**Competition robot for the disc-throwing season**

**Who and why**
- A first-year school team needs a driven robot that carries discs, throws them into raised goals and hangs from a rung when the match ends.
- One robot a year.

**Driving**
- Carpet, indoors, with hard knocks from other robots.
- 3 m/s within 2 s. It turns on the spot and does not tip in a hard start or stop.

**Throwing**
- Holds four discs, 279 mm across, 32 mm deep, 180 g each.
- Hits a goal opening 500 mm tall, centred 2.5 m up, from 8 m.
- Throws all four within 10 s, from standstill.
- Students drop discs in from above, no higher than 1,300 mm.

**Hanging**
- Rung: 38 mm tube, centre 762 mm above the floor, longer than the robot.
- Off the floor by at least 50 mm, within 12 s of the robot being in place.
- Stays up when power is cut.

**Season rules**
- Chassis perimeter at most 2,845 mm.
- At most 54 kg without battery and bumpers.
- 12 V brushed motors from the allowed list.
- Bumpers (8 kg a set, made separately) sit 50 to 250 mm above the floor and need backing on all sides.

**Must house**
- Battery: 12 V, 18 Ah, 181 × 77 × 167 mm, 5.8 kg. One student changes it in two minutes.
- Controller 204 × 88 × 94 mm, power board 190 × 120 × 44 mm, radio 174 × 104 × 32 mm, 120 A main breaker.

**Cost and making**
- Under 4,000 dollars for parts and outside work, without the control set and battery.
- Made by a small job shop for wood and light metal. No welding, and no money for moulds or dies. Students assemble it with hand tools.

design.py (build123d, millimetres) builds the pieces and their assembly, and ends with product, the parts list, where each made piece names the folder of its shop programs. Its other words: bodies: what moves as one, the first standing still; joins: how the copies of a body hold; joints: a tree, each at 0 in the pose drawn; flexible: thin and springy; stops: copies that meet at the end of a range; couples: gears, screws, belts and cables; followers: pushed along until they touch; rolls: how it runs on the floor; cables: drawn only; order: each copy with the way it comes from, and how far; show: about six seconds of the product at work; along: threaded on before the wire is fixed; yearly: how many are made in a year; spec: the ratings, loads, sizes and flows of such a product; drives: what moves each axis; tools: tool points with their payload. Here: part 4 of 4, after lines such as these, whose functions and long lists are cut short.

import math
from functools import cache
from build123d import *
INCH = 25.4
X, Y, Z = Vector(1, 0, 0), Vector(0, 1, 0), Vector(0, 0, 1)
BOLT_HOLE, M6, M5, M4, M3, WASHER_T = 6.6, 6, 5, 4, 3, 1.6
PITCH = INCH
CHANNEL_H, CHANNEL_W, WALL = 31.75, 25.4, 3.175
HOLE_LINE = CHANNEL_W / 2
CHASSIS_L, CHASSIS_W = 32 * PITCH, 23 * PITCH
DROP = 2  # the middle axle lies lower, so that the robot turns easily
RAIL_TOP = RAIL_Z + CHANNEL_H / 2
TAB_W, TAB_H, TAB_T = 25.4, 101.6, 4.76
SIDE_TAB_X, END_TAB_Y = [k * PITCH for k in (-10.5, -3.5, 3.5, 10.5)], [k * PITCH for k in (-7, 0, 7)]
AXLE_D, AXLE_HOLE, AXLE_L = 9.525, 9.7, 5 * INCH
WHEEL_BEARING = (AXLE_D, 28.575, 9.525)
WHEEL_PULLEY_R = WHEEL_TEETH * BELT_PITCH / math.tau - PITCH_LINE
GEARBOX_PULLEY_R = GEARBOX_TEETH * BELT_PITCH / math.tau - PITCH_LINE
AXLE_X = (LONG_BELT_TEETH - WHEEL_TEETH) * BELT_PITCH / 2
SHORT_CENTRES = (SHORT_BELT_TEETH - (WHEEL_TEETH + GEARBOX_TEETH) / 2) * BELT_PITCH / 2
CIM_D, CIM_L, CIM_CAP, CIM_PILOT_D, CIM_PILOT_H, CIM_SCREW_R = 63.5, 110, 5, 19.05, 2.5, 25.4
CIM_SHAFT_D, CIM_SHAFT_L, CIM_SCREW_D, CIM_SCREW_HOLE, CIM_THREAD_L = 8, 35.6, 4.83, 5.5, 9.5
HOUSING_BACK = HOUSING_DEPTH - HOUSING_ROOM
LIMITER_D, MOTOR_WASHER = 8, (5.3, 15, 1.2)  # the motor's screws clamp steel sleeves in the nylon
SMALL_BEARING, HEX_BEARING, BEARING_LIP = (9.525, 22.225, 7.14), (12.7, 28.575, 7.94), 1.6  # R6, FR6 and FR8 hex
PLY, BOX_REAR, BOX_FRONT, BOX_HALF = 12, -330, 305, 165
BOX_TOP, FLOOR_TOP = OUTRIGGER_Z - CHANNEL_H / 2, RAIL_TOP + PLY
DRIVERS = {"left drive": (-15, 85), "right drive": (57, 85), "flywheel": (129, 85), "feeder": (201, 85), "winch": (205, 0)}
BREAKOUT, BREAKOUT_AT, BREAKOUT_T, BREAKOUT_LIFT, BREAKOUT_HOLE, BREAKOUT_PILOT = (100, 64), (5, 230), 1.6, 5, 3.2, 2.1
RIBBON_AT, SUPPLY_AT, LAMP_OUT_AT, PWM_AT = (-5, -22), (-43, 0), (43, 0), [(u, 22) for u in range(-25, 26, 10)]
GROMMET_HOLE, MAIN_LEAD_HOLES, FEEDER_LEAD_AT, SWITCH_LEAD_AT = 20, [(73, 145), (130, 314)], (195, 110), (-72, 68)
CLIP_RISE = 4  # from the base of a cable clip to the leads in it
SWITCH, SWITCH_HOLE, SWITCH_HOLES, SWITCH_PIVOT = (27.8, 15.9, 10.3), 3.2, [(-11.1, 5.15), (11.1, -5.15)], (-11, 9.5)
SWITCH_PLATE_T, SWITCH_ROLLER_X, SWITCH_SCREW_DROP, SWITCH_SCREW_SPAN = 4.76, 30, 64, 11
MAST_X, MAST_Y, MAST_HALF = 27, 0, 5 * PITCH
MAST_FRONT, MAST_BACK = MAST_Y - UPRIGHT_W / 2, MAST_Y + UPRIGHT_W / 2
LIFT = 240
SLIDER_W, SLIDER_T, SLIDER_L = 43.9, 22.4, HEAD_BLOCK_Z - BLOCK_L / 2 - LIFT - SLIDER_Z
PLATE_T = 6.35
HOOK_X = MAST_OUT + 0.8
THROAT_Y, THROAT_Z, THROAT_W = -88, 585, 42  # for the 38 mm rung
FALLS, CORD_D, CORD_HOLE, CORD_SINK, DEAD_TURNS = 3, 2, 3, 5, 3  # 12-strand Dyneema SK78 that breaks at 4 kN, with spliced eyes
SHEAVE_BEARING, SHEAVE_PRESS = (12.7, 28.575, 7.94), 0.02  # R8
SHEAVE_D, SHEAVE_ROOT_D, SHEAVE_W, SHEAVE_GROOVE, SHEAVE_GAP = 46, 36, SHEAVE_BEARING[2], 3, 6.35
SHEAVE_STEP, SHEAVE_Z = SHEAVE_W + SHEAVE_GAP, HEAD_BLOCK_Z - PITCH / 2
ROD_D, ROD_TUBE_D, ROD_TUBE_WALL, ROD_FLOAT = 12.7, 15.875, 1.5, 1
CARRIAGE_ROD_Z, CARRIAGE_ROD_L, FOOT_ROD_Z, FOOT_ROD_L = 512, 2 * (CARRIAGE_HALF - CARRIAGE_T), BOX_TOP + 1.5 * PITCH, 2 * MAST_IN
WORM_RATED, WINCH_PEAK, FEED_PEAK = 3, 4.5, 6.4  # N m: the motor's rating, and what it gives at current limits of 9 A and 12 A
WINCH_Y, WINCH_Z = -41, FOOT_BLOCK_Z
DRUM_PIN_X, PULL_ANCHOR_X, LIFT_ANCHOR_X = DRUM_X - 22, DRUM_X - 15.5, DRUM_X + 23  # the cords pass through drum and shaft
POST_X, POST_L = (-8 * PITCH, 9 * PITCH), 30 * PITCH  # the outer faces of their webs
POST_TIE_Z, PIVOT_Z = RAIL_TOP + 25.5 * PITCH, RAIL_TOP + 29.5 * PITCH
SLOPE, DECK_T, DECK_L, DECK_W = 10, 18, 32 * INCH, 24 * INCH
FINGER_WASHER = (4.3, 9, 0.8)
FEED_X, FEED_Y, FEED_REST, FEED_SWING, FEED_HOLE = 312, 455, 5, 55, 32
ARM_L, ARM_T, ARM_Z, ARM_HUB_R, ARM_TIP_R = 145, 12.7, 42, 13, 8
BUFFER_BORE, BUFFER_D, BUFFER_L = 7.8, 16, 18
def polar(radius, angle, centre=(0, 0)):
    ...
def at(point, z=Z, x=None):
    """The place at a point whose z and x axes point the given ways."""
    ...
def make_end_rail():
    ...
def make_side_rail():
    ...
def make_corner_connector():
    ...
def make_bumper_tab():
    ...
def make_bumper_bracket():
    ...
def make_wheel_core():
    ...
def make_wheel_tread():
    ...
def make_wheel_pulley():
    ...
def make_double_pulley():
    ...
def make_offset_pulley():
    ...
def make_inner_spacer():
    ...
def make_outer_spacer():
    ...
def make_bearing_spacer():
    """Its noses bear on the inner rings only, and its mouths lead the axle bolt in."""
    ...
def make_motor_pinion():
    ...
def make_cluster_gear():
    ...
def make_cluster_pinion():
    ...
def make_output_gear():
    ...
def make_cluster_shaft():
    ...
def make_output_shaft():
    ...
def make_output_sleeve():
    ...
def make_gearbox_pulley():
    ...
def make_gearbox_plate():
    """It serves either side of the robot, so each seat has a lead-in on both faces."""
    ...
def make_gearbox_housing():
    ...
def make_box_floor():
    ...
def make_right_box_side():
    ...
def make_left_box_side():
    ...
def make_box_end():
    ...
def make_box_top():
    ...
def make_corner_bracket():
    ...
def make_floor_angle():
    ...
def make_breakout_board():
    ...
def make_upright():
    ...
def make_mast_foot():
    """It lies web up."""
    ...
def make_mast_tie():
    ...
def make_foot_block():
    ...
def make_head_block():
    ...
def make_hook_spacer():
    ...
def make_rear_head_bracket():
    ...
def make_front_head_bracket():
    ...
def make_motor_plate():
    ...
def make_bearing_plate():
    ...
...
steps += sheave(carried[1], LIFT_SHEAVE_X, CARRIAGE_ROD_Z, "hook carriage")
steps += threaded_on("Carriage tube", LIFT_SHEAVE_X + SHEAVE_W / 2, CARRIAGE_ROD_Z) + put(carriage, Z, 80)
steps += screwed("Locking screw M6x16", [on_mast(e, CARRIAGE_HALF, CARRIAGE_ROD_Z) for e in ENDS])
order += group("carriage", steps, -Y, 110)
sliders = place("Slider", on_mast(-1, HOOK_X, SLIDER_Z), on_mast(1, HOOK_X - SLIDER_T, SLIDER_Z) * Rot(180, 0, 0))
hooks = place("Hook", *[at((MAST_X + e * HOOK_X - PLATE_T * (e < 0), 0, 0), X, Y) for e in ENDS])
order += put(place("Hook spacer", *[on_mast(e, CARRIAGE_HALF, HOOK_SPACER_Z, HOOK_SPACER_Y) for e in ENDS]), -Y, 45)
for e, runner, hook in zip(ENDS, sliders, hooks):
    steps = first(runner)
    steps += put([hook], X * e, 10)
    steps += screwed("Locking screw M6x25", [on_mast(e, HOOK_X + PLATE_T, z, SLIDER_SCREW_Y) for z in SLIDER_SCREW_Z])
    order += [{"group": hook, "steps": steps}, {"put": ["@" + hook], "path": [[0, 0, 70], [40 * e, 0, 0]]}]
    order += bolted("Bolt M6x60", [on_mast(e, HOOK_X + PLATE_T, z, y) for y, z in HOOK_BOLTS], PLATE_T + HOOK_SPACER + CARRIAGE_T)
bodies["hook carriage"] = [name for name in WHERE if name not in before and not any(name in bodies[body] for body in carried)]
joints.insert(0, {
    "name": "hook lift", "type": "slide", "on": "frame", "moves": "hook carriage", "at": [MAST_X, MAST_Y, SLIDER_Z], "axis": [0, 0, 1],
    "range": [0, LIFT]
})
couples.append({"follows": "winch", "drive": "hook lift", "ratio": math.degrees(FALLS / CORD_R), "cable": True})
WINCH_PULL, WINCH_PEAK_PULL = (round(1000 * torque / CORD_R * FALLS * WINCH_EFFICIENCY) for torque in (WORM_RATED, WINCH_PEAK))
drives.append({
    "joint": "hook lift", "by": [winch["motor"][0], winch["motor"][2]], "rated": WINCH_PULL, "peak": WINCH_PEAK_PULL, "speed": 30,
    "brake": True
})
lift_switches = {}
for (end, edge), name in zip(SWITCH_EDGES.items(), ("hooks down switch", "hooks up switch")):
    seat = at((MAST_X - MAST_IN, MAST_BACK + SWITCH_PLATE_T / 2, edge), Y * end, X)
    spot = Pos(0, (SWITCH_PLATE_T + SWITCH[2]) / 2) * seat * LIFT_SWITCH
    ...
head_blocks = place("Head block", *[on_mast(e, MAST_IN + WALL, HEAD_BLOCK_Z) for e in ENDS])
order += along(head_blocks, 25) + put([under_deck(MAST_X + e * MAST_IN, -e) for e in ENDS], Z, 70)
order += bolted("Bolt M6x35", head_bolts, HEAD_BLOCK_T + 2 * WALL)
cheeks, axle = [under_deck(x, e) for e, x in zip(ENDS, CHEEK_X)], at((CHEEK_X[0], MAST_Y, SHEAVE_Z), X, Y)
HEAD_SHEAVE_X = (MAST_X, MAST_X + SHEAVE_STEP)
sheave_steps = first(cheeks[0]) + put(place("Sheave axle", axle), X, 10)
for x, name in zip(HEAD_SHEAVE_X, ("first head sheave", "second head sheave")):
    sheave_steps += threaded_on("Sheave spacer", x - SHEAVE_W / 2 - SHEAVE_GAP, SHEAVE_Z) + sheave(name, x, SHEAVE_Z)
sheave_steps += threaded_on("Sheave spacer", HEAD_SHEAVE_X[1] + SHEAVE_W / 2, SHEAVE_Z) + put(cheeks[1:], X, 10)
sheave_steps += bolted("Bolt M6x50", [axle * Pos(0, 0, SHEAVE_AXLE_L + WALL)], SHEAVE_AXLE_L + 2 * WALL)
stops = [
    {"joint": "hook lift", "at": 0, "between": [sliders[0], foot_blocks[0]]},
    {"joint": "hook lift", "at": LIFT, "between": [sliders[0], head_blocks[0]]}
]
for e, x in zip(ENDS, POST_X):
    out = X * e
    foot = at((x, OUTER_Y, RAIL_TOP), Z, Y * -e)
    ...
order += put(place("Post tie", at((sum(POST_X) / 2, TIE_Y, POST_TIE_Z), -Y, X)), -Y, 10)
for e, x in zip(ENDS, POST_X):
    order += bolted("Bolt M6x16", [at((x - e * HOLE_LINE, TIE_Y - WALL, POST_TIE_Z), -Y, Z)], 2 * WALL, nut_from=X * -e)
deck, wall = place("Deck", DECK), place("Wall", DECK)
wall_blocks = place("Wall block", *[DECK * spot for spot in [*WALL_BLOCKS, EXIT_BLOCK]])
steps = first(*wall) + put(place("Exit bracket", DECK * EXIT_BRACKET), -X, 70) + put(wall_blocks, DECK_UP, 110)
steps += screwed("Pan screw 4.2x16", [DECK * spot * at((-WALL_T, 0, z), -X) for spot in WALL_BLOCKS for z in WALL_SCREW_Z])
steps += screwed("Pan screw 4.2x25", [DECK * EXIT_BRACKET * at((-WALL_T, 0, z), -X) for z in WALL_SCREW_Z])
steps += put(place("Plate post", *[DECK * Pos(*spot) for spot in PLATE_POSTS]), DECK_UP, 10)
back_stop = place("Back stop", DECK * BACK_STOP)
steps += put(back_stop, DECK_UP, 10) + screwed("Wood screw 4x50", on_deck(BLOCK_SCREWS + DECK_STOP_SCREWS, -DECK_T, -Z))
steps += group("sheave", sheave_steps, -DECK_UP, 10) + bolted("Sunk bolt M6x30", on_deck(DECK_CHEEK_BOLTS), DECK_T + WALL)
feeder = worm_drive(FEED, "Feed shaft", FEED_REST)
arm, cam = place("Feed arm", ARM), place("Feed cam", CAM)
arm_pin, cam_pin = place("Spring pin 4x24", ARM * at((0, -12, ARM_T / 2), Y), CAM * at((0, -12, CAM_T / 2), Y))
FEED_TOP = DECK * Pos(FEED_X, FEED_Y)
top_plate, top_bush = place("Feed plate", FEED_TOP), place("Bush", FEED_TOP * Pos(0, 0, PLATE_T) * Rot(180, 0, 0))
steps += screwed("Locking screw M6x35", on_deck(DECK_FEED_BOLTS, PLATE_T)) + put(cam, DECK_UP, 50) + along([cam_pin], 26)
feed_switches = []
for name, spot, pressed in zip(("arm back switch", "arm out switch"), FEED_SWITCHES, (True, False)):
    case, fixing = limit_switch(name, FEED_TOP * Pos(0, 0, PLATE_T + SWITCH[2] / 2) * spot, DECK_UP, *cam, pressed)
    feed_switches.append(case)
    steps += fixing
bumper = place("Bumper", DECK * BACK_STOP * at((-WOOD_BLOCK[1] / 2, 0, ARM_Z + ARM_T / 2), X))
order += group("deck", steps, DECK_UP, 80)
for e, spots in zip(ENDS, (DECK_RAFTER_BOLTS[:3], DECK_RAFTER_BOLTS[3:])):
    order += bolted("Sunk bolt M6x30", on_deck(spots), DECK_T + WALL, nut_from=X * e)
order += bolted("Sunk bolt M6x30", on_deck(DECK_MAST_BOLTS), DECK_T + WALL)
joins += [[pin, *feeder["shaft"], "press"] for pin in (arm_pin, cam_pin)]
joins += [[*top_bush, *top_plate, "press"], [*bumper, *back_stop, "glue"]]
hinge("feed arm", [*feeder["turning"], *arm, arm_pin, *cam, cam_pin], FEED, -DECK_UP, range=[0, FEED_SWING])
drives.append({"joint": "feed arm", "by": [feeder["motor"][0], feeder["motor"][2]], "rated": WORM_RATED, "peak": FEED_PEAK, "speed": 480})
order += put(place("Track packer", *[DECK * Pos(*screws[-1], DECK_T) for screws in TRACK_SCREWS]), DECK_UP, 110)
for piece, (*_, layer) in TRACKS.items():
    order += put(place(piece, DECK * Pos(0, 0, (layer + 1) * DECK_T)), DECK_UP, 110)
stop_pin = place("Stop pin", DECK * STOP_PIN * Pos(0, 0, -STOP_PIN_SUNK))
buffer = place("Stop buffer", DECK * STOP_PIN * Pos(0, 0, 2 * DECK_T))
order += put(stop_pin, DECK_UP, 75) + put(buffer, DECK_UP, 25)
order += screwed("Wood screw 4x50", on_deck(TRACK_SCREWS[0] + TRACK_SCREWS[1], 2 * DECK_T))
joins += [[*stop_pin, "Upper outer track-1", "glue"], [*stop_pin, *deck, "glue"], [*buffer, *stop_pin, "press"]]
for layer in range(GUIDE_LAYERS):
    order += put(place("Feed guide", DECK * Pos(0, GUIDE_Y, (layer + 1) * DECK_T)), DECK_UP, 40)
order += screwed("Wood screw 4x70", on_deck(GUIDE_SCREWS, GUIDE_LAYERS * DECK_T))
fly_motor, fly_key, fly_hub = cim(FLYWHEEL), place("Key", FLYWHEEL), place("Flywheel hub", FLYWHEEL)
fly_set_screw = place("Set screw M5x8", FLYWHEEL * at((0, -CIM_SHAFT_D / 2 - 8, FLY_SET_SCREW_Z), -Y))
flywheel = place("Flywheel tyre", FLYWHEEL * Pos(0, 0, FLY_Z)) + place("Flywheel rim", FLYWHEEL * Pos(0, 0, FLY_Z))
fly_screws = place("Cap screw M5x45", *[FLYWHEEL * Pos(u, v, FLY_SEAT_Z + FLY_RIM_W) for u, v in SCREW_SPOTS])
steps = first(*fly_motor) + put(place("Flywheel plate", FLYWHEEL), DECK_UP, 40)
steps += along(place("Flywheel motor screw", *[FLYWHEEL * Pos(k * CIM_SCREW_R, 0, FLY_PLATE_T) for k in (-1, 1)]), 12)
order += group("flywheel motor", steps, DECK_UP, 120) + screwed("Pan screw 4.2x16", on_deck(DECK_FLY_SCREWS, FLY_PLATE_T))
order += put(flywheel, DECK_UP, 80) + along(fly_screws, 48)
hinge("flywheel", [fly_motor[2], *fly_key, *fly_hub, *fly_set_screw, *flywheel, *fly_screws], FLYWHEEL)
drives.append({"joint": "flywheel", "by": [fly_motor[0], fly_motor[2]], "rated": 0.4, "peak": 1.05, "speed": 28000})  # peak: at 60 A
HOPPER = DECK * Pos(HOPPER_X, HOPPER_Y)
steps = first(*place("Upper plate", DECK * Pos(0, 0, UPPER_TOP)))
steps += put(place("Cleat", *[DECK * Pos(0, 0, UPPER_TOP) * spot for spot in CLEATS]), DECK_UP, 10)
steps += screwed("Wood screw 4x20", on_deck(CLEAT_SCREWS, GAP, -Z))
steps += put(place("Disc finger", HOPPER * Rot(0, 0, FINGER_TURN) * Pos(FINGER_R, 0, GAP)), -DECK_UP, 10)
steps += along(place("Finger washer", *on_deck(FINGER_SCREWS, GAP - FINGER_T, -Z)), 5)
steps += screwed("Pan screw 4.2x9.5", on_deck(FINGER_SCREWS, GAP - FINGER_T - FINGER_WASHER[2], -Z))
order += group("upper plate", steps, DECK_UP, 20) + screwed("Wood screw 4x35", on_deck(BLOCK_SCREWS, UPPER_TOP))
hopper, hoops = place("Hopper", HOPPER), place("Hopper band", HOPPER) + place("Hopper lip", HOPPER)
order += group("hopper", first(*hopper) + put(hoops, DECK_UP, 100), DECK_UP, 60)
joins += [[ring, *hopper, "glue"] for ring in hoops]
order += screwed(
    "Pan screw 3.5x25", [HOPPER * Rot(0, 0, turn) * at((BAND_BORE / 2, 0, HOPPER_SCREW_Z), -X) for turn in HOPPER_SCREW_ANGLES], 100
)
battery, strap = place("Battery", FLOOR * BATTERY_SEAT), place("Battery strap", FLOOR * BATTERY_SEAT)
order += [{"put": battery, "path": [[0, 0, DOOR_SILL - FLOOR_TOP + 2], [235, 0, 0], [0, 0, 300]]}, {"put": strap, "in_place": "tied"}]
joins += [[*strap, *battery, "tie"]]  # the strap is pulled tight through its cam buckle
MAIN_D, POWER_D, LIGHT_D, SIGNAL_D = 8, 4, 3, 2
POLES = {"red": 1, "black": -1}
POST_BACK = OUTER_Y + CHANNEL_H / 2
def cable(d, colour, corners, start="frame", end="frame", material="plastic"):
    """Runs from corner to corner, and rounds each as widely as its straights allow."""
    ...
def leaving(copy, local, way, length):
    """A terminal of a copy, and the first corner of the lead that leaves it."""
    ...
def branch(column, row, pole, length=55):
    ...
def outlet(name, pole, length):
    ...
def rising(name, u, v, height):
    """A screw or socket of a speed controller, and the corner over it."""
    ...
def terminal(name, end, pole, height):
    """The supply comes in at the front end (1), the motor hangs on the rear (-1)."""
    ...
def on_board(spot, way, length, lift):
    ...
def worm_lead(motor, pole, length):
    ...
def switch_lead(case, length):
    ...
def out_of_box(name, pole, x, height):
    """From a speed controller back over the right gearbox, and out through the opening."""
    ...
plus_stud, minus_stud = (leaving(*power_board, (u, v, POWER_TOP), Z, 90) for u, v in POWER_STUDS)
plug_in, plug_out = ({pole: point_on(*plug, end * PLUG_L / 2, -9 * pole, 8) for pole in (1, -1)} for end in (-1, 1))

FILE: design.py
breaker_in, breaker_out = (point_on(*breaker, u, v + 3 * way, 22) for (u, v), way in zip(BREAKER_STUDS[::-1], (1, -1)))
red_hole, black_hole = (Vector(BOX_FRONT, y, z) for y, z in MAIN_LEAD_HOLES)
cables = [
    cable(MAIN_D, "red", [plug_out[1], (plug_out[1].X, breaker_in.Y, plug_out[1].Z), breaker_in]),
    cable(MAIN_D, "red", [breaker_out, red_hole + X * 22, red_hole - X * 52, (253, red_hole.Y, plus_stud[1].Z), *plus_stud[::-1]]),
    cable(
        MAIN_D, "black",
        [plug_out[-1], plug_out[-1] + Y * 14, black_hole + (24, -44, 0), black_hole + X * 24, black_hole - X * 200, *minus_stud[::-1]]
    ),
    cable(5, "blue", leaving(*controller, (20, -50, 60), Z, 32) + [(-70, -45, 197), *leaving(*radio, (-62, 25, 32), Z, 25)[::-1]]),
    cable(POWER_D, "black", leaving(*converter, (0, 21, 15), Y, 14) + leaving(*radio, (55, -52, 15), -Y, 14)[::-1]),
    # a 14-way ribbon, drawn at its thickness
    cable(
        1.3, "grey", leaving(*controller, (15, 29.5, 94), Z, 8) + [(120, -40, 207), (250, -40, 207), *on_board(RIBBON_AT, Z, 25, 9)[::-1]]
    ),
]
BRANCHES = {"left drive": (1, 2), "right drive": (1, 3), "flywheel": (1, 4), "winch": (-1, 2), "feeder": (-1, 3)}  # column, row

for (colour, pole), post in zip(POLES.items(), BATTERY_POSTS):
    start, end = point_on(*battery, *post), plug_in[pole]
    cables.append(cable(MAIN_D, colour, [start, (start.X, start.Y, end.Z), (end.X, start.Y, end.Z), end]))
    for name, (column, row) in BRANCHES.items():
        supply = branch(column, row, pole)
        cables.append(cable(LIGHT_D if column < 0 else POWER_D, colour, supply + terminal(name, 1, pole, supply[0].Z)[::-1]))
    for side, motor in drive_motors.items():
        socket = point_on(motor[0], 0, 0, 14 - CIM_L + 4 * pole) + X * (CIM_D / 2)
        cables.append(cable(POWER_D, colour, terminal(f"{side} drive", -1, pole, socket.Z - 4 * pole) + [socket + X * 45, socket]))
    cables += [
        cable(SIGNAL_D, colour, outlet("24 V", pole, 25) + leaving(*controller, (25, -78 - 3 * pole, 60), Z, 20)[::-1]),
        cable(
            SIGNAL_D, colour,
            outlet("12 V", pole, 16 - 3 * pole) + [(-225, -95, 135 + 3 * pole), *leaving(*converter, (4 * pole, -21, 15), -Y, 22)[::-1]]
        ),
        cable(
            SIGNAL_D, colour,
            branch(-1, 4, pole, 60 + 4 * pole) + on_board((SUPPLY_AT[0] - 4, SUPPLY_AT[1] + 2.54 * pole), -X, 14, 5)[::-1]
        ),
        cable(
            SIGNAL_D, colour,
            on_board((LAMP_OUT_AT[0] + 4, LAMP_OUT_AT[1] - 2.54 * pole), X, 30, 5) + leaving(*lamp, (-5, 4 * pole, -PLY - 18), -Z, 25)[::-1]
        ),
    ]
for k, (spot, name) in enumerate(zip(PWM_AT[::-1], DRIVERS)):
    to_driver = rising(name, *DRIVER_SOCKETS["pwm"], 166 - 4 * k)[::-1]
    aisle = [(x, 50, to_driver[0].Z) for x in (260 - 3 * k, to_driver[0].X + 14)] * (DRIVERS[name][1] > 0)
    cables.append(cable(SIGNAL_D, "white", on_board(spot, Z, 16 + 3 * k, 9) + aisle + to_driver))


def down_post(across):
    """From under the deck down the back of the front post, and into the box; across is the lead's place in the clips."""
    back, hole = Vector(POST_X[1] - HOLE_LINE + across, POST_BACK + CLIP_RISE), Vector(*FEEDER_LEAD_AT) + X * across
    return [
        back + (0, 14, PIVOT_Z - 45), back + Z * (PIVOT_Z - 90), back + Z * (BOX_TOP + 70), back + (-28, 0, BOX_TOP + 28),
        hole + Z * (BOX_TOP + 28), hole + Z * (BOX_TOP - 35)
    ]


for colour, pole in POLES.items():
    to_post = worm_lead(feeder["motor"], pole, 70 - 4 * pole) + down_post(-0.5 - 1.5 * pole)
    cables.append(cable(LIGHT_D, colour, to_post + terminal("feeder", -1, pole, 280)[::-1]))
for case, detour, u, across, limit in zip(
    feed_switches, ([], [(5, -75), (70, -75), (70, 60)]), (-14, -8), (-4.5, 3.5), ("reverse limit", "forward limit")
):
    level = PLATE_T + SWITCH[2] / 2
    over_deck = [(*spot, level) for spot in (*detour, (u, 95))] + [(u, 95, z) for z in (-DECK_T, -2 * DECK_T)]
    to_post = switch_lead(case, 14) + [(FEED_TOP * Pos(spot)).position for spot in over_deck]
    cables.append(cable(SIGNAL_D, "grey", to_post + down_post(across) + rising("feeder", *DRIVER_SOCKETS[limit], 280)[::-1]))

# The leads of the hooks' switches run down the back of the rear upright
FLANGE_CLIPS = [at((MAST_X - MAST_HALF, MAST_BACK, z), Y, Z) for z in (720, 560)]
for (end, case), limit in zip(lift_switches.items(), ("reverse limit", "forward limit")):
    from_switch = switch_lead(case, SWITCH_ROLLER_X - 15)
    x, y = from_switch[1].X, from_switch[1].Y
    if end > 0:
        from_switch += [(x, y, 770), *[(x, MAST_BACK + CLIP_RISE, z) for z in (745, 535)], (x, y + 4, 490)]
    hole = Vector(SWITCH_LEAD_AT) + Y * (2 * end)
    into_box = [(x, y + 4 + 2 * end, 425), hole + Z * (BOX_TOP + 20), hole + Z * (BOX_TOP - 25)]
    cables.append(cable(SIGNAL_D, "grey", from_switch + into_box + rising("winch", *DRIVER_SOCKETS[limit], BOX_TOP - 25)[::-1]))

# The flywheel's and the winch's leads hang clear of the hooks, are tied together behind the winch motor, and run down the box's right side
TIE_BORE, SPLICE_L = 10.5, 40
BUNDLE = at((-196, 12, 436), (0.25, 0.35, 1), (1, 0, -0.25))
SPLICED_RUN = Vector(-352, -8, 275), Vector(-392, -100, 150)
SIDE_CLIP = at((SIDE_TAB_X[0], TAB_T - CHASSIS_W / 2, RAIL_TOP + 90), Y, -X)
END_CLIP = at((TAB_T - CHASSIS_L / 2, END_TAB_Y[0], RAIL_TOP + 45), X, Y)
fly_lead = {pole: leaving(fly_motor[0], (3 * pole - 12, 6, -CIM_L), -Z, 50)[::-1] for pole in (1, -1)}


def clipped(clip, before, after):
    """Corners that keep a lead straight through a clip."""
    return [(clip * Pos(u, 0, CLIP_RISE)).position for u in (-before, 0, after)]


def tied(u, v):
    return [(BUNDLE * Pos(u * POWER_D / 2, v * POWER_D / 2, w)).position for w in (-26, 26)]


cables += [
    cable(
        POWER_D, "black",
        out_of_box("flywheel", -1, -135, 284) + [
            (-165, -188, 392), (-208, -100, 384), (-192, -30, 402), *tied(1, -1), (-170, 50, 468), (-112, 62, 480), (-112, 55, 625),
            (-131, 5, 642), (-131, -70, 596), (-140, -172, 615), (-36, -177, 615), (-12, -172, 715), *fly_lead[-1]
        ]
    ),
    cable(
        POWER_D, "red",
        out_of_box("flywheel", 1, -190, 292) + [
            (-350, -194, 280), (-250, -194, 402), (-212, -70, 412), *tied(1, 1), (-176, 62, 470), (-40, 62, 430), (-40, -78, 424),
            (14, -82, 450), (28, -118, 534), (24, -150, 632), (-2, -168, 745), *fly_lead[1]
        ]
    ),
    cable(
        LIGHT_D, "black",
        out_of_box("winch", -1, -205, 300) + [
            (-305, -186, 392), (-245, -45, 412), *tied(-1, -1), (-186, 18, 522), *worm_lead(winch["motor"], -1, 20)[::-1]
        ]
    ),
    cable(
        LIGHT_D, "red",
        out_of_box("winch", 1, -215, 307) + [
            *clipped(SIDE_CLIP, 44, 110), *clipped(END_CLIP, 60, 45), *SPLICED_RUN[::-1], (-345, -70, 390), (-262, -42, 408),
            (-215, -2, 408), *tied(-1, 1), (-186, 24, 528), *worm_lead(winch["motor"], 1, 26)[::-1]
        ]
    ),
]
splice = at(sum(SPLICED_RUN, Vector()) / 2, SPLICED_RUN[0] - SPLICED_RUN[1]) * Pos(0, 0, -SPLICE_L / 2)
order += [{"put": place("Splice", splice), "in_place": "wound"}, {"put": place("Cable tie", BUNDLE * Pos(0, 0, -2.5)), "in_place": "tied"}]

# Clips keep the winch's long lead off the rear wheel, and carry leads down the front post and the rear upright
post_clips = [at((POST_X[1] - HOLE_LINE, POST_BACK, RAIL_TOP + k * PITCH), Y, Z) for k in (17, 24)]
clips = place("Cable clip", SIDE_CLIP, END_CLIP, *post_clips, *FLANGE_CLIPS)
order += along(clips, 10)
joins += [[clip, base, "glue"] for clip, base in zip(clips, ("Bumper tab-1", "Bumper tab-9", "Post-2", "Post-2", *uprights[:1] * 2))]


def cord(anchor_x, side, turns, onward):
    """From its hole in the drum, wound toward the drum's middle, and led off upward at the front (-1) or the back (1)."""
    coil = []
    for quarter in range(round(4 * turns), -1, -1):
        u, v = polar(1, 90 * quarter)
        coil.append([
            "frame", triple((anchor_x + side * CORD_D * 1.05 * (turns - quarter / 4), WINCH_Y + side * CORD_R * u, WINCH_Z - CORD_R * v)),
            triple((0, side * v, u))
        ])
    coil[0][0] = "winch"
    return {"d": CORD_D, "finish": "light grey fabric", "through": coil + onward}


def half_turn(body, x, z, side, over, radius=SHEAVE_R):
    """Over (1) or under (-1) a sheave, from its front (-1) or its back (1)."""
    return [
        [body, triple((x, MAST_Y + side * u * radius, z + over * v * radius)), [0, -side * v, over * u]]
        for u, v in ((1, 0), (0, 1), (-1, 0))
    ]


def eye(x, side, over):
    """A spliced eye round the carriage's rod."""
    throat = triple((x, MAST_Y + side * 4, CARRIAGE_ROD_Z - over * 28))
    loop = half_turn("hook carriage", x, CARRIAGE_ROD_Z, side, over, (ROD_TUBE_D + CORD_D) / 2)
    return [["hook carriage", throat, [0, 0, over]], *loop, ["hook carriage", throat, [0, side * 0.6, -over * 0.8]]]


# One cord lifts the hooks; the other pulls them down, and the robot up. Each keeps three dead turns on the drum
lifting = half_turn("frame", HEAD_SHEAVE_X[0], SHEAVE_Z, -1, 1) + half_turn("hook carriage", LIFT_SHEAVE_X, CARRIAGE_ROD_Z, 1, -1)
lifting += half_turn("frame", HEAD_SHEAVE_X[1], SHEAVE_Z, -1, 1) + eye(HEAD_SHEAVE_X[1], 1, -1)
pulling = half_turn("hook carriage", PULL_SHEAVE_X, CARRIAGE_ROD_Z, -1, 1)
pulling += half_turn("frame", MAST_X, FOOT_ROD_Z, 1, -1) + eye(MAST_X, -1, 1)
WORKING_TURNS = math.ceil(2 * FALLS * LIFT / (math.tau * CORD_R)) / 2
cables += [cord(LIFT_ANCHOR_X, -1, DEAD_TURNS, lifting), cord(PULL_ANCHOR_X, 1, DEAD_TURNS + WORKING_TURNS, pulling)]

if __name__ == "__main__":
    assembly = Compound(children=[
        *copies("End rail", make_end_rail()),  # End rail
        *copies("Side rail", make_side_rail()),  # Side rail
        *copies("Corner connector", make_corner_connector()),  # Corner connector
        *copies("Bumper tab", make_bumper_tab()),  # Bumper tab
        *copies("Bumper bracket", make_bumper_bracket()),  # Bumper bracket
        *copies("Wheel pulley", make_wheel_pulley()),  # Wheel pulley
        *copies("Double pulley", make_double_pulley()),  # Double pulley
        *copies("Offset pulley", make_offset_pulley()),  # Offset pulley
        *copies("Inner spacer", make_inner_spacer()),  # Inner spacer
        *copies("Outer spacer", make_outer_spacer()),  # Outer spacer
        *copies("Bearing spacer", make_bearing_spacer()),  # Bearing spacer
        *copies("Gearbox housing", make_gearbox_housing()),  # Gearbox housing
        *copies("Gearbox plate", make_gearbox_plate()),  # Gearbox plate
        *copies("Motor pinion", make_motor_pinion()),  # Motor pinion
        *copies("Cluster gear", make_cluster_gear()),  # Cluster gear
        *copies("Cluster pinion", make_cluster_pinion()),  # Cluster pinion
        *copies("Output gear", make_output_gear()),  # Output gear
        *copies("Cluster shaft", make_cluster_shaft()),  # Cluster shaft
        *copies("Output shaft", make_output_shaft()),  # Output shaft
        *copies("Output sleeve", make_output_sleeve()),  # Output sleeve
        *copies("Gearbox pulley", make_gearbox_pulley()),  # Gearbox pulley
        *copies("Box floor", make_box_floor()),  # Box floor
        *copies("Right box side", make_right_box_side()),  # Right box side
        *copies("Left box side", make_left_box_side()),  # Left box side
        *copies("Box end", make_box_end()),  # Box end
        *copies("Box top", make_box_top()),  # Box top
        *copies("Corner bracket", make_corner_bracket()),  # Corner bracket
        *copies("Floor angle", make_floor_angle()),  # Floor angle
        *copies("Breakout board", make_breakout_board()),  # Breakout board
        *copies("Upright", make_upright()),  # Upright
        *copies("Mast foot", make_mast_foot()),  # Mast foot
        *copies("Mast tie", make_mast_tie()),  # Mast tie
        *copies("Foot block", make_foot_block()),  # Foot block
        *copies("Head block", make_head_block()),  # Head block
        *copies("Rear head bracket", make_rear_head_bracket()),  # Rear head bracket
        *copies("Front head bracket", make_front_head_bracket()),  # Front head bracket
        *copies("Motor plate", make_motor_plate()),  # Motor plate
        *copies("Bearing plate", make_bearing_plate()),  # Bearing plate
        *copies("Feed plate", make_feed_plate()),  # Feed plate
        *copies("Bush", make_bush()),  # Bush
        *copies("Motor bush", make_motor_bush()),  # Motor bush
        *copies("Coupler", make_coupler()),  # Coupler
        *copies("Winch shaft", make_winch_shaft()),  # Winch shaft
        *copies("Drum", make_drum()),  # Drum
        *copies("Drum collar", make_drum_collar()),  # Drum collar
        *copies("Sheave", make_sheave()),  # Sheave
        *copies("Sheave axle", make_sheave_axle()),  # Sheave axle
        *copies("Carriage rod", make_carriage_rod()),  # Carriage rod
        *copies("Carriage tube", make_carriage_tube()),  # Carriage tube
        *copies("Foot rod", make_foot_rod()),  # Foot rod
        *copies("Foot tube", make_foot_tube()),  # Foot tube
        *copies("Slider", make_slider()),  # Slider
        *copies("Hook", make_hook()),  # Hook
        *copies("Hook spacer", make_hook_spacer()),  # Hook spacer
        *copies("Carriage", make_carriage()),  # Carriage
        *copies("Switch plate", make_switch_plate()),  # Switch plate
        *copies("Post", make_post()),  # Post
        *copies("Post foot", make_post_foot()),  # Post foot
        *copies("Outrigger", make_outrigger()),  # Outrigger
        *copies("Post tie", make_post_tie()),  # Post tie
        *copies("Rafter", make_end_rail()),  # Rafter
        *copies("Deck", make_deck()),  # Deck
        *copies("Lower inner track", make_lower_inner_track()),  # Lower inner track
        *copies("Upper inner track", make_upper_inner_track()),  # Upper inner track
        *copies("Lower outer track", make_lower_outer_track()),  # Lower outer track
        *copies("Upper outer track", make_upper_outer_track()),  # Upper outer track
        *copies("Track packer", make_track_packer()),  # Track packer
        *copies("Back stop", make_back_stop()),  # Back stop
        *copies("Feed guide", make_feed_guide()),  # Feed guide
        *copies("Wall", make_wall()),  # Wall
        *copies("Wall block", make_wall_block()),  # Wall block
        *copies("Plate post", make_plate_post()),  # Plate post
        *copies("Exit bracket", make_exit_bracket()),  # Exit bracket
        *copies("Flywheel plate", make_flywheel_plate()),  # Flywheel plate
        *copies("Flywheel hub", make_flywheel_hub()),  # Flywheel hub
        *copies("Feed shaft", make_feed_shaft()),  # Feed shaft
        *copies("Feed arm", make_feed_arm()),  # Feed arm
        *copies("Feed cam", make_feed_cam()),  # Feed cam
        *copies("Disc finger", make_disc_finger()),  # Disc finger
        *copies("Upper plate", make_upper_plate()),  # Upper plate
        *copies("Cleat", make_cleat()),  # Cleat
        *copies("Hopper", make_hopper()),  # Hopper
        *copies("Hopper band", make_hopper_band()),  # Hopper band
        *copies("Hopper lip", make_hopper_lip()),  # Hopper lip
        *copies("CIM case", make_cim_case()),  # CIM case
        *copies("CIM end cap", make_cim_cap()),  # CIM end cap
        *copies("CIM shaft", make_cim_shaft()),  # CIM shaft
        *copies("Key", make_key()),  # Key
        *copies("Push clip", make_ring(CIM_SHAFT_D, 14, 0.8)),  # Push clip
        *copies("Window motor case", make_worm_case()),  # Window motor case
        *copies("Window motor can", make_worm_can()),  # Window motor can
        *copies("Window motor output", make_worm_output()),  # Window motor output
        *copies("Wheel core", make_wheel_core()),  # Wheel core
        *copies("Wheel tread", make_wheel_tread()),  # Wheel tread
        *copies("Flywheel tyre", make_tyre()),  # Flywheel tyre
        *copies("Flywheel rim", make_flywheel_rim()),  # Flywheel rim
        *copies("Wheel bearing inner ring", make_inner_ring(WHEEL_BEARING)),  # Wheel bearing inner ring
        *copies("Wheel bearing outer ring", make_outer_ring(WHEEL_BEARING)),  # Wheel bearing outer ring
        *copies("Small bearing inner ring", make_inner_ring(SMALL_BEARING)),  # Small bearing inner ring
        *copies("Small bearing outer ring", make_outer_ring(SMALL_BEARING)),  # Small bearing outer ring
        *copies("Flanged bearing inner ring", make_inner_ring(SMALL_BEARING)),  # Flanged bearing inner ring
        *copies("Flanged bearing outer ring", make_outer_ring(SMALL_BEARING, flanged=True)),  # Flanged bearing outer ring
        *copies("Hex bearing inner ring", make_inner_ring(HEX_BEARING, hexagonal=True)),  # Hex bearing inner ring
        *copies("Hex bearing outer ring", make_outer_ring(HEX_BEARING, flanged=True)),  # Hex bearing outer ring
        *copies("Sheave bearing inner ring", make_inner_ring(SHEAVE_BEARING)),  # Sheave bearing inner ring
        *copies("Sheave bearing outer ring", make_outer_ring(SHEAVE_BEARING)),  # Sheave bearing outer ring
        *copies("Sheave spacer", make_ring(ROD_D + 0.2, ROD_TUBE_D, SHEAVE_GAP)),  # Sheave spacer
        *copies("Limit switch", make_switch_case()),  # Limit switch
        *copies("Limit switch lever", make_switch_lever()),  # Limit switch lever
        *copies("Long belt", make_belt(WHEEL_PULLEY_R, WHEEL_PULLEY_R, math.hypot(AXLE_X, DROP))),  # Long belt
        *copies("Short belt", make_belt(WHEEL_PULLEY_R, GEARBOX_PULLEY_R, SHORT_CENTRES)),  # Short belt
        *copies("Battery", make_battery()),  # Battery
        *copies("Battery strap", make_battery_strap()),  # Battery strap
        *copies("Battery plug", make_battery_plug()),  # Battery plug
        *copies("Main breaker", make_main_breaker()),  # Main breaker
        *copies("Power distribution board", make_power_board()),  # Power distribution board
        *copies("Robot controller", make_robot_controller()),  # Robot controller
        *copies("Speed controller", make_speed_controller()),  # Speed controller
        *copies("Radio", make_radio()),  # Radio
        *copies("Radio converter", make_converter()),  # Radio converter
        *copies("Status lamp", make_lamp()),  # Status lamp
        *copies("Lamp nut", make_ring(22, 30, 6)),  # Lamp nut
        *copies("Board spacer", make_ring(BREAKOUT_HOLE, 6, BREAKOUT_LIFT)),  # Board spacer
        *copies("Grommet", make_grommet()),  # Grommet
        *copies("Cable clip", make_cable_clip()),  # Cable clip
        *copies("Stop pin", make_stop_pin()),  # Stop pin
        *copies("Stop buffer", make_ring(BUFFER_BORE, BUFFER_D, BUFFER_L)),  # Stop buffer
        *copies("Bumper", make_bumper()),  # Bumper
        *copies("Axle bolt", make_axle_bolt()),  # Axle bolt
        *copies("Axle nut", make_locknut(AXLE_D, 14.3, 8.5, 11.5)),  # Axle nut
        *copies("Gearbox motor screw", make_cap_screw(CIM_SCREW_D, 19.05, 7.9, 3.97)),  # Gearbox motor screw
        *copies("Compression sleeve", make_ring(MOTOR_WASHER[0], LIMITER_D, HOUSING_BACK)),  # Compression sleeve
        *copies("Motor washer", make_ring(*MOTOR_WASHER)),  # Motor washer
        *copies("Flywheel motor screw", make_cap_screw(CIM_SCREW_D, 9.5, 7.9, 3.97)),  # Flywheel motor screw
        *copies("Cap screw M3x16", make_cap_screw(M3, 16, 5.5, 2.5)),  # Cap screw M3x16
        *copies("Cap screw M4x10", make_cap_screw(M4, 10, 7, 3)),  # Cap screw M4x10
        *copies("Cap screw M5x45", make_cap_screw(M5, 45, 8.5, 4)),  # Cap screw M5x45
        *copies("Set screw M5x8", make_set_screw(8)),  # Set screw M5x8
        *copies("Locknut", make_locknut()),  # Locknut
        *copies("Large washer", make_ring(6.4, 18, WASHER_T)),  # Large washer
        *copies("Foot spacer", make_ring(6.4, 12.7, CHANNEL_W - WALL)),  # Foot spacer
        *copies("Finger washer", make_ring(*FINGER_WASHER)),  # Finger washer
        *copies("Cable tie", make_ring(TIE_BORE, TIE_BORE + 3, 5)),  # Cable tie
        *copies("Splice", make_ring(LIGHT_D, 9, SPLICE_L)),  # Splice
        *copies("E clip", make_e_clip()),  # E clip
        *copies("Bolt M6x16", make_button_screw(16)),  # Bolt M6x16
        *copies("Bolt M6x20", make_button_screw(20)),  # Bolt M6x20
        *copies("Bolt M6x25", make_button_screw(25)),  # Bolt M6x25
        *copies("Bolt M6x35", make_button_screw(35)),  # Bolt M6x35
        *copies("Bolt M6x45", make_button_screw(45)),  # Bolt M6x45
        *copies("Bolt M6x50", make_button_screw(50)),  # Bolt M6x50
        *copies("Bolt M6x60", make_button_screw(60)),  # Bolt M6x60
        *copies("Locking screw M6x16", make_button_screw(16)),  # Locking screw M6x16
        *copies("Locking screw M6x25", make_button_screw(25)),  # Locking screw M6x25
        *copies("Locking screw M6x35", make_button_screw(35)),  # Locking screw M6x35
        *copies("Pan screw 2.9x16", make_pan_screw(2.9, 16)),  # Pan screw 2.9x16
        *copies("Pan screw 3.5x16", make_pan_screw(3.5, 16)),  # Pan screw 3.5x16
        *copies("Pan screw 3.5x25", make_pan_screw(3.5, 25)),  # Pan screw 3.5x25
        *copies("Pan screw 4.2x9.5", make_pan_screw(4.2, 9.5)),  # Pan screw 4.2x9.5
        *copies("Pan screw 4.2x13", make_pan_screw(4.2, 13)),  # Pan screw 4.2x13
        *copies("Pan screw 4.2x16", make_pan_screw(4.2, 16)),  # Pan screw 4.2x16
        *copies("Pan screw 4.2x25", make_pan_screw(4.2, 25)),  # Pan screw 4.2x25
        *copies("Pan screw 4.8x25", make_pan_screw(4.8, 25)),  # Pan screw 4.8x25
        *copies("Spring pin 4x12", make_pin(12)),  # Spring pin 4x12
        *copies("Spring pin 4x20", make_pin(20)),  # Spring pin 4x20
        *copies("Spring pin 4x24", make_pin(24)),  # Spring pin 4x24
        *copies("Sunk bolt M6x25", make_sunk_screw(25)),  # Sunk bolt M6x25
        *copies("Sunk bolt M6x30", make_sunk_screw(30)),  # Sunk bolt M6x30
        *copies("Wood screw 4x20", make_wood_screw(20)),  # Wood screw 4x20
        *copies("Wood screw 4x35", make_wood_screw(35)),  # Wood screw 4x35
        *copies("Wood screw 4x50", make_wood_screw(50)),  # Wood screw 4x50
        *copies("Wood screw 4x70", make_wood_screw(70)),  # Wood screw 4x70
    ])

AL, SHEET, GEAR, SHAFT = "aluminium 6061-T6", "aluminium 5052-H32", "alloy steel 42CrMo4", "steel C45"
SHAFTING, NYLON, ACETAL, PLYWOOD = "hardened shaft steel", "PA12", "acetal (POM)", "plywood"
ALU, STEEL, BLACK, GREEN, FIR, PALE = "aluminium", "steel", "black plastic", "#05b872 plastic", "pine", "maple"
CIM_MOTOR = "CIM brushed DC motor 12 V 337 W, 5310 rpm, 2.42 N m stall"
WINDOW_MOTOR = "window lift worm gear motor 12 V 23 W, 84 rpm, 10.6 N m stall, self-locking"
HANGING_WEIGHT, FEED_PUSH = 520, 20  # newtons on the rung, and on the lowest disc of a full hopper
HANG_TILT, SLIDER_FRICTION = 28, 0.2  # the robot hangs with its mass under the rung; the load cocks the acetal sliders
SLIDER_DRAG = round(2 * SLIDER_FRICTION * HANGING_WEIGHT * (MAST_Y - THROAT_Y) / SLIDER_L)
PNEUMATIC_WHEEL = "pneumatic wheel 200 x 50"
LIMIT_SWITCH = "sealed limit switch V3 with roller lever and two-core lead, normally closed, 30 V 5 A"
KIT_WHEEL = "6 inch robot kit wheel with moulded-on tread, 1.125 inch bearing bores"
BEARINGS = {
    "Wheel bearing": "ball bearing 1614ZZ 9.525 x 28.575 x 9.525",
    "Small bearing": "ball bearing R6ZZ 9.525 x 22.225 x 7.14",
    "Flanged bearing": "flanged ball bearing FR6ZZ 9.525 x 22.225 x 7.14",
    "Sheave bearing": "ball bearing R8ZZ 12.7 x 28.575 x 7.94",
    "Hex bearing": "flanged hex bore ball bearing FR8ZZ 12.7 x 28.575 x 7.94",
}
STANDARDS = {"Bolt": "ISO7380 {}", "Sunk bolt": "ISO10642 {}", "Wood screw": "WOOD {}", "Pan screw": "TAPPING {}"}
STANDARDS |= {
    kind: standard + " {} with thread lock patch"
    for kind, standard in (("Locking screw", "ISO7380"), ("Cap screw", "ISO4762"), ("Set screw", "ISO4026"))
}


def made(folder, material, finish):
    return {"folder": folder, "material": material, "finish": finish}


def bought(name, material, finish, grams=None, *threads):
    return {
        "bought": name, "material": material, "finish": finish, **({"grams": grams} if grams else {}),
        **({"threads": list(threads)} if threads else {})
    }


def thread(male, d, pitch, start, end, spot=(0, 0)):
    return {"male": male, "d": d, "pitch": pitch, "from": [*spot, start], "to": [*spot, end]}


product = {
    "name": "Student competition robot with disc launcher and hanger",
    "yearly": 1,
    "pieces": {
        "End rail": made("end_rail", AL, ALU),
        "Side rail": made("side_rail", AL, ALU),
        "Corner connector": made("corner_connector", AL, ALU),
        "Bumper tab": made("bumper_tab", AL, ALU),
        "Bumper bracket": made("bumper_bracket", AL, ALU),
        "Wheel pulley": made("wheel_pulley", NYLON, BLACK),
        "Double pulley": made("double_pulley", NYLON, BLACK),
        "Offset pulley": made("offset_pulley", NYLON, BLACK),
        "Inner spacer": made("inner_spacer", AL, ALU),
        "Outer spacer": made("outer_spacer", AL, ALU),
        "Bearing spacer": made("bearing_spacer", AL, ALU),
        "Gearbox housing": made("gearbox_housing", NYLON, BLACK),
        "Gearbox plate": made("gearbox_plate", AL, ALU),
        "Motor pinion": made("motor_pinion", GEAR, STEEL),
        "Cluster gear": made("cluster_gear", GEAR, STEEL),
        "Cluster pinion": made("cluster_pinion", GEAR, STEEL),
        "Output gear": made("output_gear", GEAR, STEEL),
        "Cluster shaft": made("cluster_shaft", GEAR, STEEL),
        "Output shaft": made("output_shaft", GEAR, STEEL),
        "Output sleeve": made("output_sleeve", AL, ALU),
        "Gearbox pulley": made("gearbox_pulley", AL, ALU),
        "Box floor": made("box_floor", PLYWOOD, FIR),
        "Right box side": made("right_box_side", PLYWOOD, FIR),
        "Left box side": made("left_box_side", PLYWOOD, FIR),
        "Box end": made("box_end", PLYWOOD, FIR),
        "Box top": made("box_top", PLYWOOD, FIR),
        "Corner bracket": made("corner_bracket", "galvanised steel DX51D", "zinc steel"),
        "Floor angle": made("floor_angle", AL, ALU),
        "Breakout board": made("breakout_board", "FR4", "blue plastic"),
        "Upright": made("upright", AL, ALU),
        "Mast foot": made("mast_foot", AL, ALU),
        "Mast tie": made("mast_tie", AL, ALU),
        "Foot block": made("foot_block", AL, ALU),
        "Head block": made("head_block", AL, ALU),
        "Rear head bracket": made("rear_head_bracket", AL, ALU),
        "Front head bracket": made("front_head_bracket", AL, ALU),
        "Motor plate": made("motor_plate", AL, ALU),
        "Bearing plate": made("bearing_plate", AL, ALU),
        "Feed plate": made("feed_plate", AL, ALU),
        "Bush": made("bush", "phosphor bronze", "bronze"),
        "Motor bush": made("motor_bush", "phosphor bronze", "bronze"),
        "Coupler": made("coupler", SHAFT, STEEL),
        "Winch shaft": made("winch_shaft", SHAFT, STEEL),
        "Drum": made("drum", AL, ALU),
        "Drum collar": made("drum_collar", SHAFT, "blackened steel"),
        "Sheave": made("sheave", AL, ALU),
        "Sheave axle": made("sheave_axle", SHAFT, STEEL),

        "Carriage rod": made("carriage_rod", SHAFTING, STEEL),
        "Carriage tube": made("carriage_tube", AL, ALU),
        "Foot rod": made("foot_rod", SHAFTING, STEEL),
        "Foot tube": made("foot_tube", AL, ALU),
        "Slider": made("slider", ACETAL, "#555a66 plastic"),
        "Hook": made("hook", AL, ALU),
        "Hook spacer": made("hook_spacer", AL, ALU),
        "Carriage": made("carriage", SHEET, ALU),
        "Switch plate": made("switch_plate", AL, ALU),
        "Post": made("post", AL, ALU),
        "Post foot": made("post_foot", AL, ALU),
        "Outrigger": made("outrigger", AL, ALU),
        "Post tie": made("post_tie", AL, ALU),
        "Rafter": made("end_rail", AL, ALU),
        "Deck": made("deck", PLYWOOD, PALE),
        "Lower inner track": made("lower_inner_track", PLYWOOD, PALE),
        "Upper inner track": made("upper_inner_track", PLYWOOD, PALE),
        "Lower outer track": made("lower_outer_track", PLYWOOD, PALE),
        "Upper outer track": made("upper_outer_track", PLYWOOD, PALE),
        "Track packer": made("track_packer", PLYWOOD, PALE),
        "Back stop": made("back_stop", "pine", FIR),
        "Feed guide": made("feed_guide", PLYWOOD, PALE),
        "Wall": made("wall", SHEET, ALU),
        "Wall block": made("wall_block", "pine", FIR),
        "Plate post": made("plate_post", "pine", FIR),
        "Exit bracket": made("exit_bracket", "PETG", "#c0283a plastic"),
        "Flywheel plate": made("flywheel_plate", SHEET, ALU),
        "Flywheel hub": made("flywheel_hub", AL, "#1f9a55 paint"),
        "Feed shaft": made("feed_shaft", SHAFT, STEEL),
        "Feed arm": made("feed_arm", AL, ALU),
        "Feed cam": made("feed_cam", AL, ALU),
        "Disc finger": {**made("disc_finger", "stainless spring steel 301", STEEL), "flexible": True},
        "Upper plate": made("upper_plate", PLYWOOD, PALE),
        "Cleat": made("cleat", PLYWOOD, PALE),
        "Hopper": made("hopper", "ABS", GREEN),
        "Hopper band": made("hopper_band", "ABS", GREEN),
        "Hopper lip": made("hopper_lip", "ABS", GREEN),
        "CIM case": bought(
            CIM_MOTOR, "steel", "black paint", 1200,
            *[thread(False, CIM_SCREW_D, INCH / 32, 0, -CIM_THREAD_L, (k * CIM_SCREW_R, 0)) for k in (-1, 1)]
        ),
        "CIM end cap": bought(CIM_MOTOR, "aluminium", ALU, 40),
        "CIM shaft": bought(CIM_MOTOR, "steel", STEEL),
        "Key": bought("parallel key 2 x 2 x 10", "steel", STEEL),
        "Push clip": bought("push-on retaining clip for an 8 mm shaft", "spring steel", "blackened steel"),
        "Window motor case": bought(WINDOW_MOTOR, "PA6-GF30", BLACK, 200),
        "Window motor can": bought(WINDOW_MOTOR, "steel", "zinc steel", 280),
        "Window motor output": bought(WINDOW_MOTOR, "steel", STEEL, 30),
        "Wheel core": bought(KIT_WHEEL, "PC", BLACK, 165),
        "Wheel tread": bought(KIT_WHEEL, "rubber", "#f0f0f0 rubber", 75),
        "Flywheel tyre": bought(PNEUMATIC_WHEEL, "rubber", "#56648a rubber", 330),
        "Flywheel rim": bought(PNEUMATIC_WHEEL, "PA6", BLACK, 200),
        **{f"{kind} {ring} ring": bought(name, "steel", STEEL) for kind, name in BEARINGS.items() for ring in ("inner", "outer")},
        "Sheave spacer": bought("aluminium shaft spacer 12.9 x 15.9 x 6.35", "aluminium", ALU),
        "Limit switch": bought(LIMIT_SWITCH, "PBT-GF30", BLACK, 8),
        "Limit switch lever": bought(LIMIT_SWITCH, "stainless steel", STEEL, 1),
        "Long belt": bought("toothed belt HTD 800-5M-15", "rubber", "black rubber", 45),
        "Short belt": bought("toothed belt HTD 500-5M-15", "rubber", "black rubber", 28),
        "Battery": bought("sealed lead-acid battery 12 V 18 Ah", "ABS", "dark grey plastic", 5800),
        "Battery strap": bought("webbing strap 25 mm with cam buckle, 1.25 kN working load", "fabric", "black fabric", 55),
        "Battery plug": bought("two-pole battery connector pair SB50, 50 A", "PC", "red plastic", 70),
        "Main breaker": bought("main circuit breaker 120 A with stop button and reset lever", "bakelite", BLACK, 110),
        "Power distribution board": bought(
            "FRC power distribution board 12 V with 40 A and 20 A branch breakers, and boosted 24 V and 12 V outlets", "ABS",
            "#2448a8 plastic", 730
        ),
        "Robot controller": bought("cRIO-FRC II robot controller 24 V 20 W with three modules", "aluminium", "grey paint", 1000),
        "Speed controller": bought(
            "brushed motor speed controller 12 V 60 A with fan, separate driving and braking current limits and two limit switch inputs",
            "ABS", BLACK, 115
        ),
        "Radio": bought("wireless bridge DAP-1522, 5 V 2 A", "ABS", BLACK, 260),
        "Radio converter": bought("DC converter 12 V to 5 V 25 W", "aluminium", ALU, 70),
        "Status lamp": bought("panel signal lamp 22 mm, 12 V 1 W", "PC", "orange plastic", 45, thread(True, 22, 1.5, 0, -PLY - 18)),
        "Lamp nut": bought("ring nut M22 x 1.5", "PA6", BLACK, 3, thread(False, 22, 1.5, 0, 6)),
        "Board spacer": bought("nylon spacer 3.2 x 6 x 5", "PA6", "white plastic"),
        "Axle bolt": bought("hex bolt 3/8-16 x 5 in", "steel", "zinc steel", None, thread(True, AXLE_D, INCH / 16, INCH - AXLE_L, -AXLE_L)),
        "Axle nut": bought("nylon-insert hex locknut 3/8-16", "steel", "zinc steel", None, thread(False, AXLE_D, INCH / 16, 0, 11.5)),
        "Gearbox motor screw": bought(
            "socket cap screw 10-32 x 3/4 in, thread lock", "steel", "blackened steel", None,
            thread(True, CIM_SCREW_D, INCH / 32, 0, -19.05)
        ),
        "Compression sleeve": bought("steel compression limiter 5.3 x 8 x 9", "steel", "zinc steel"),
        "Motor washer": bought("large washer ISO7093 5.3 x 15 x 1.2", "steel", "zinc steel"),
        "Flywheel motor screw": bought(
            "socket cap screw 10-32 x 3/8 in, thread lock", "steel", "blackened steel", None, thread(True, CIM_SCREW_D, INCH / 32, 0, -9.5)
        ),
        "Stop pin": {"bought": "ISO2338 8x70"},
        "Stop buffer": bought("push-on rubber bush 16 x 18 for an 8 mm pin", "rubber", "black rubber"),
        "Bumper": {"bought": "FOOT 10x3"},
        "Finger washer": {"bought": "ISO7089 M4", "finish": "zinc steel"},
        "Cable clip": bought("self-adhesive cable clip 16 x 16", "PA6", BLACK),
        "Grommet": bought("push-in cable grommet for a 20 mm hole", "rubber", "black rubber"),
        "Locknut": {"bought": "ISO7040 M6", "finish": "zinc steel"},
        "Large washer": bought("large washer ISO7093 6.4 x 18 x 1.6", "steel", "zinc steel"),
        "Foot spacer": bought("aluminium spacer 6.4 x 12.7 x 22.2", "aluminium", ALU),
        "Cable tie": bought("cable tie 5 mm", "PA6", BLACK),
        "Splice": bought("rubber splicing tape, wound over a crimped butt joint", "rubber", "black rubber"),
        **{
            name: bought(f"slotted spring pin ISO8752 {name.split()[-1]}", "spring steel", "blackened steel") for name in PLACES
            if name.startswith("Spring pin")
        },
        "E clip": {"bought": "DIN6799 10"},
        **{
            name: {"bought": STANDARDS[kind].format(size), "finish": "zinc steel"} for name in PLACES
            for kind, _, size in [name.rpartition(" ")] if kind in STANDARDS
        },
    },
    "bodies": bodies,
    "joins": joins,
    "joints": joints,
    "stops": stops,
    "couples": couples,
    "followers": followers,
    "drives": drives,
    "rolls": {"along": [1, 0, 0], "wheels": wheels},
    # The payload is four discs in the hopper, which lie on the tracks
    "tools": [{"on": "Upper inner track-1", "at": triple((HOPPER * Pos(0, -20, 2 * DECK_T)).position), "payload_kg": 0.72}],
    "cables": cables,
    "order": order,
    "show": [
        {"move": {"roll": 450}, "seconds": 1.5},
        {"move": {"flywheel": 720}, "seconds": 0.7},
        {"move": {"flywheel": 1800, "feed arm": FEED_SWING}, "seconds": 0.7, "steady": True},
        {"move": {"flywheel": 2880, "feed arm": 0}, "seconds": 0.7, "steady": True},
        {"move": {"hook lift": LIFT}, "seconds": 1.9},
        {"move": {"hook lift": 0}, "seconds": 1.9},
    ],
    "spec": {
        "grams": 45000,
        "volts": 12,
        "work": [
            {
                "drive": "hook lift", "by": "motor", "out": "hook lift", "travel": LIFT, "newtons": HANGING_WEIGHT + SLIDER_DRAG,
                "rated": WINCH_PULL
            },
            {
                "drive": "feed arm", "by": "motor", "out": "feed arm", "travel": FEED_SWING, "newtons": FEED_PUSH * ARM_L,
                "rated": WORM_RATED * 1000
            },
        ],
        "loads": [
            {
                "on": hook, "newtons": HANGING_WEIGHT / 2, "way": triple((0, *polar(1, 90 + HANG_TILT))),
                "at": triple((MAST_X + e * (HOOK_X + PLATE_T / 2), *polar(THROAT_W / 2, 90 + HANG_TILT, (THROAT_Y, THROAT_Z))))
            }
            for e, hook in zip(ENDS, hooks)
        ],
    },
}
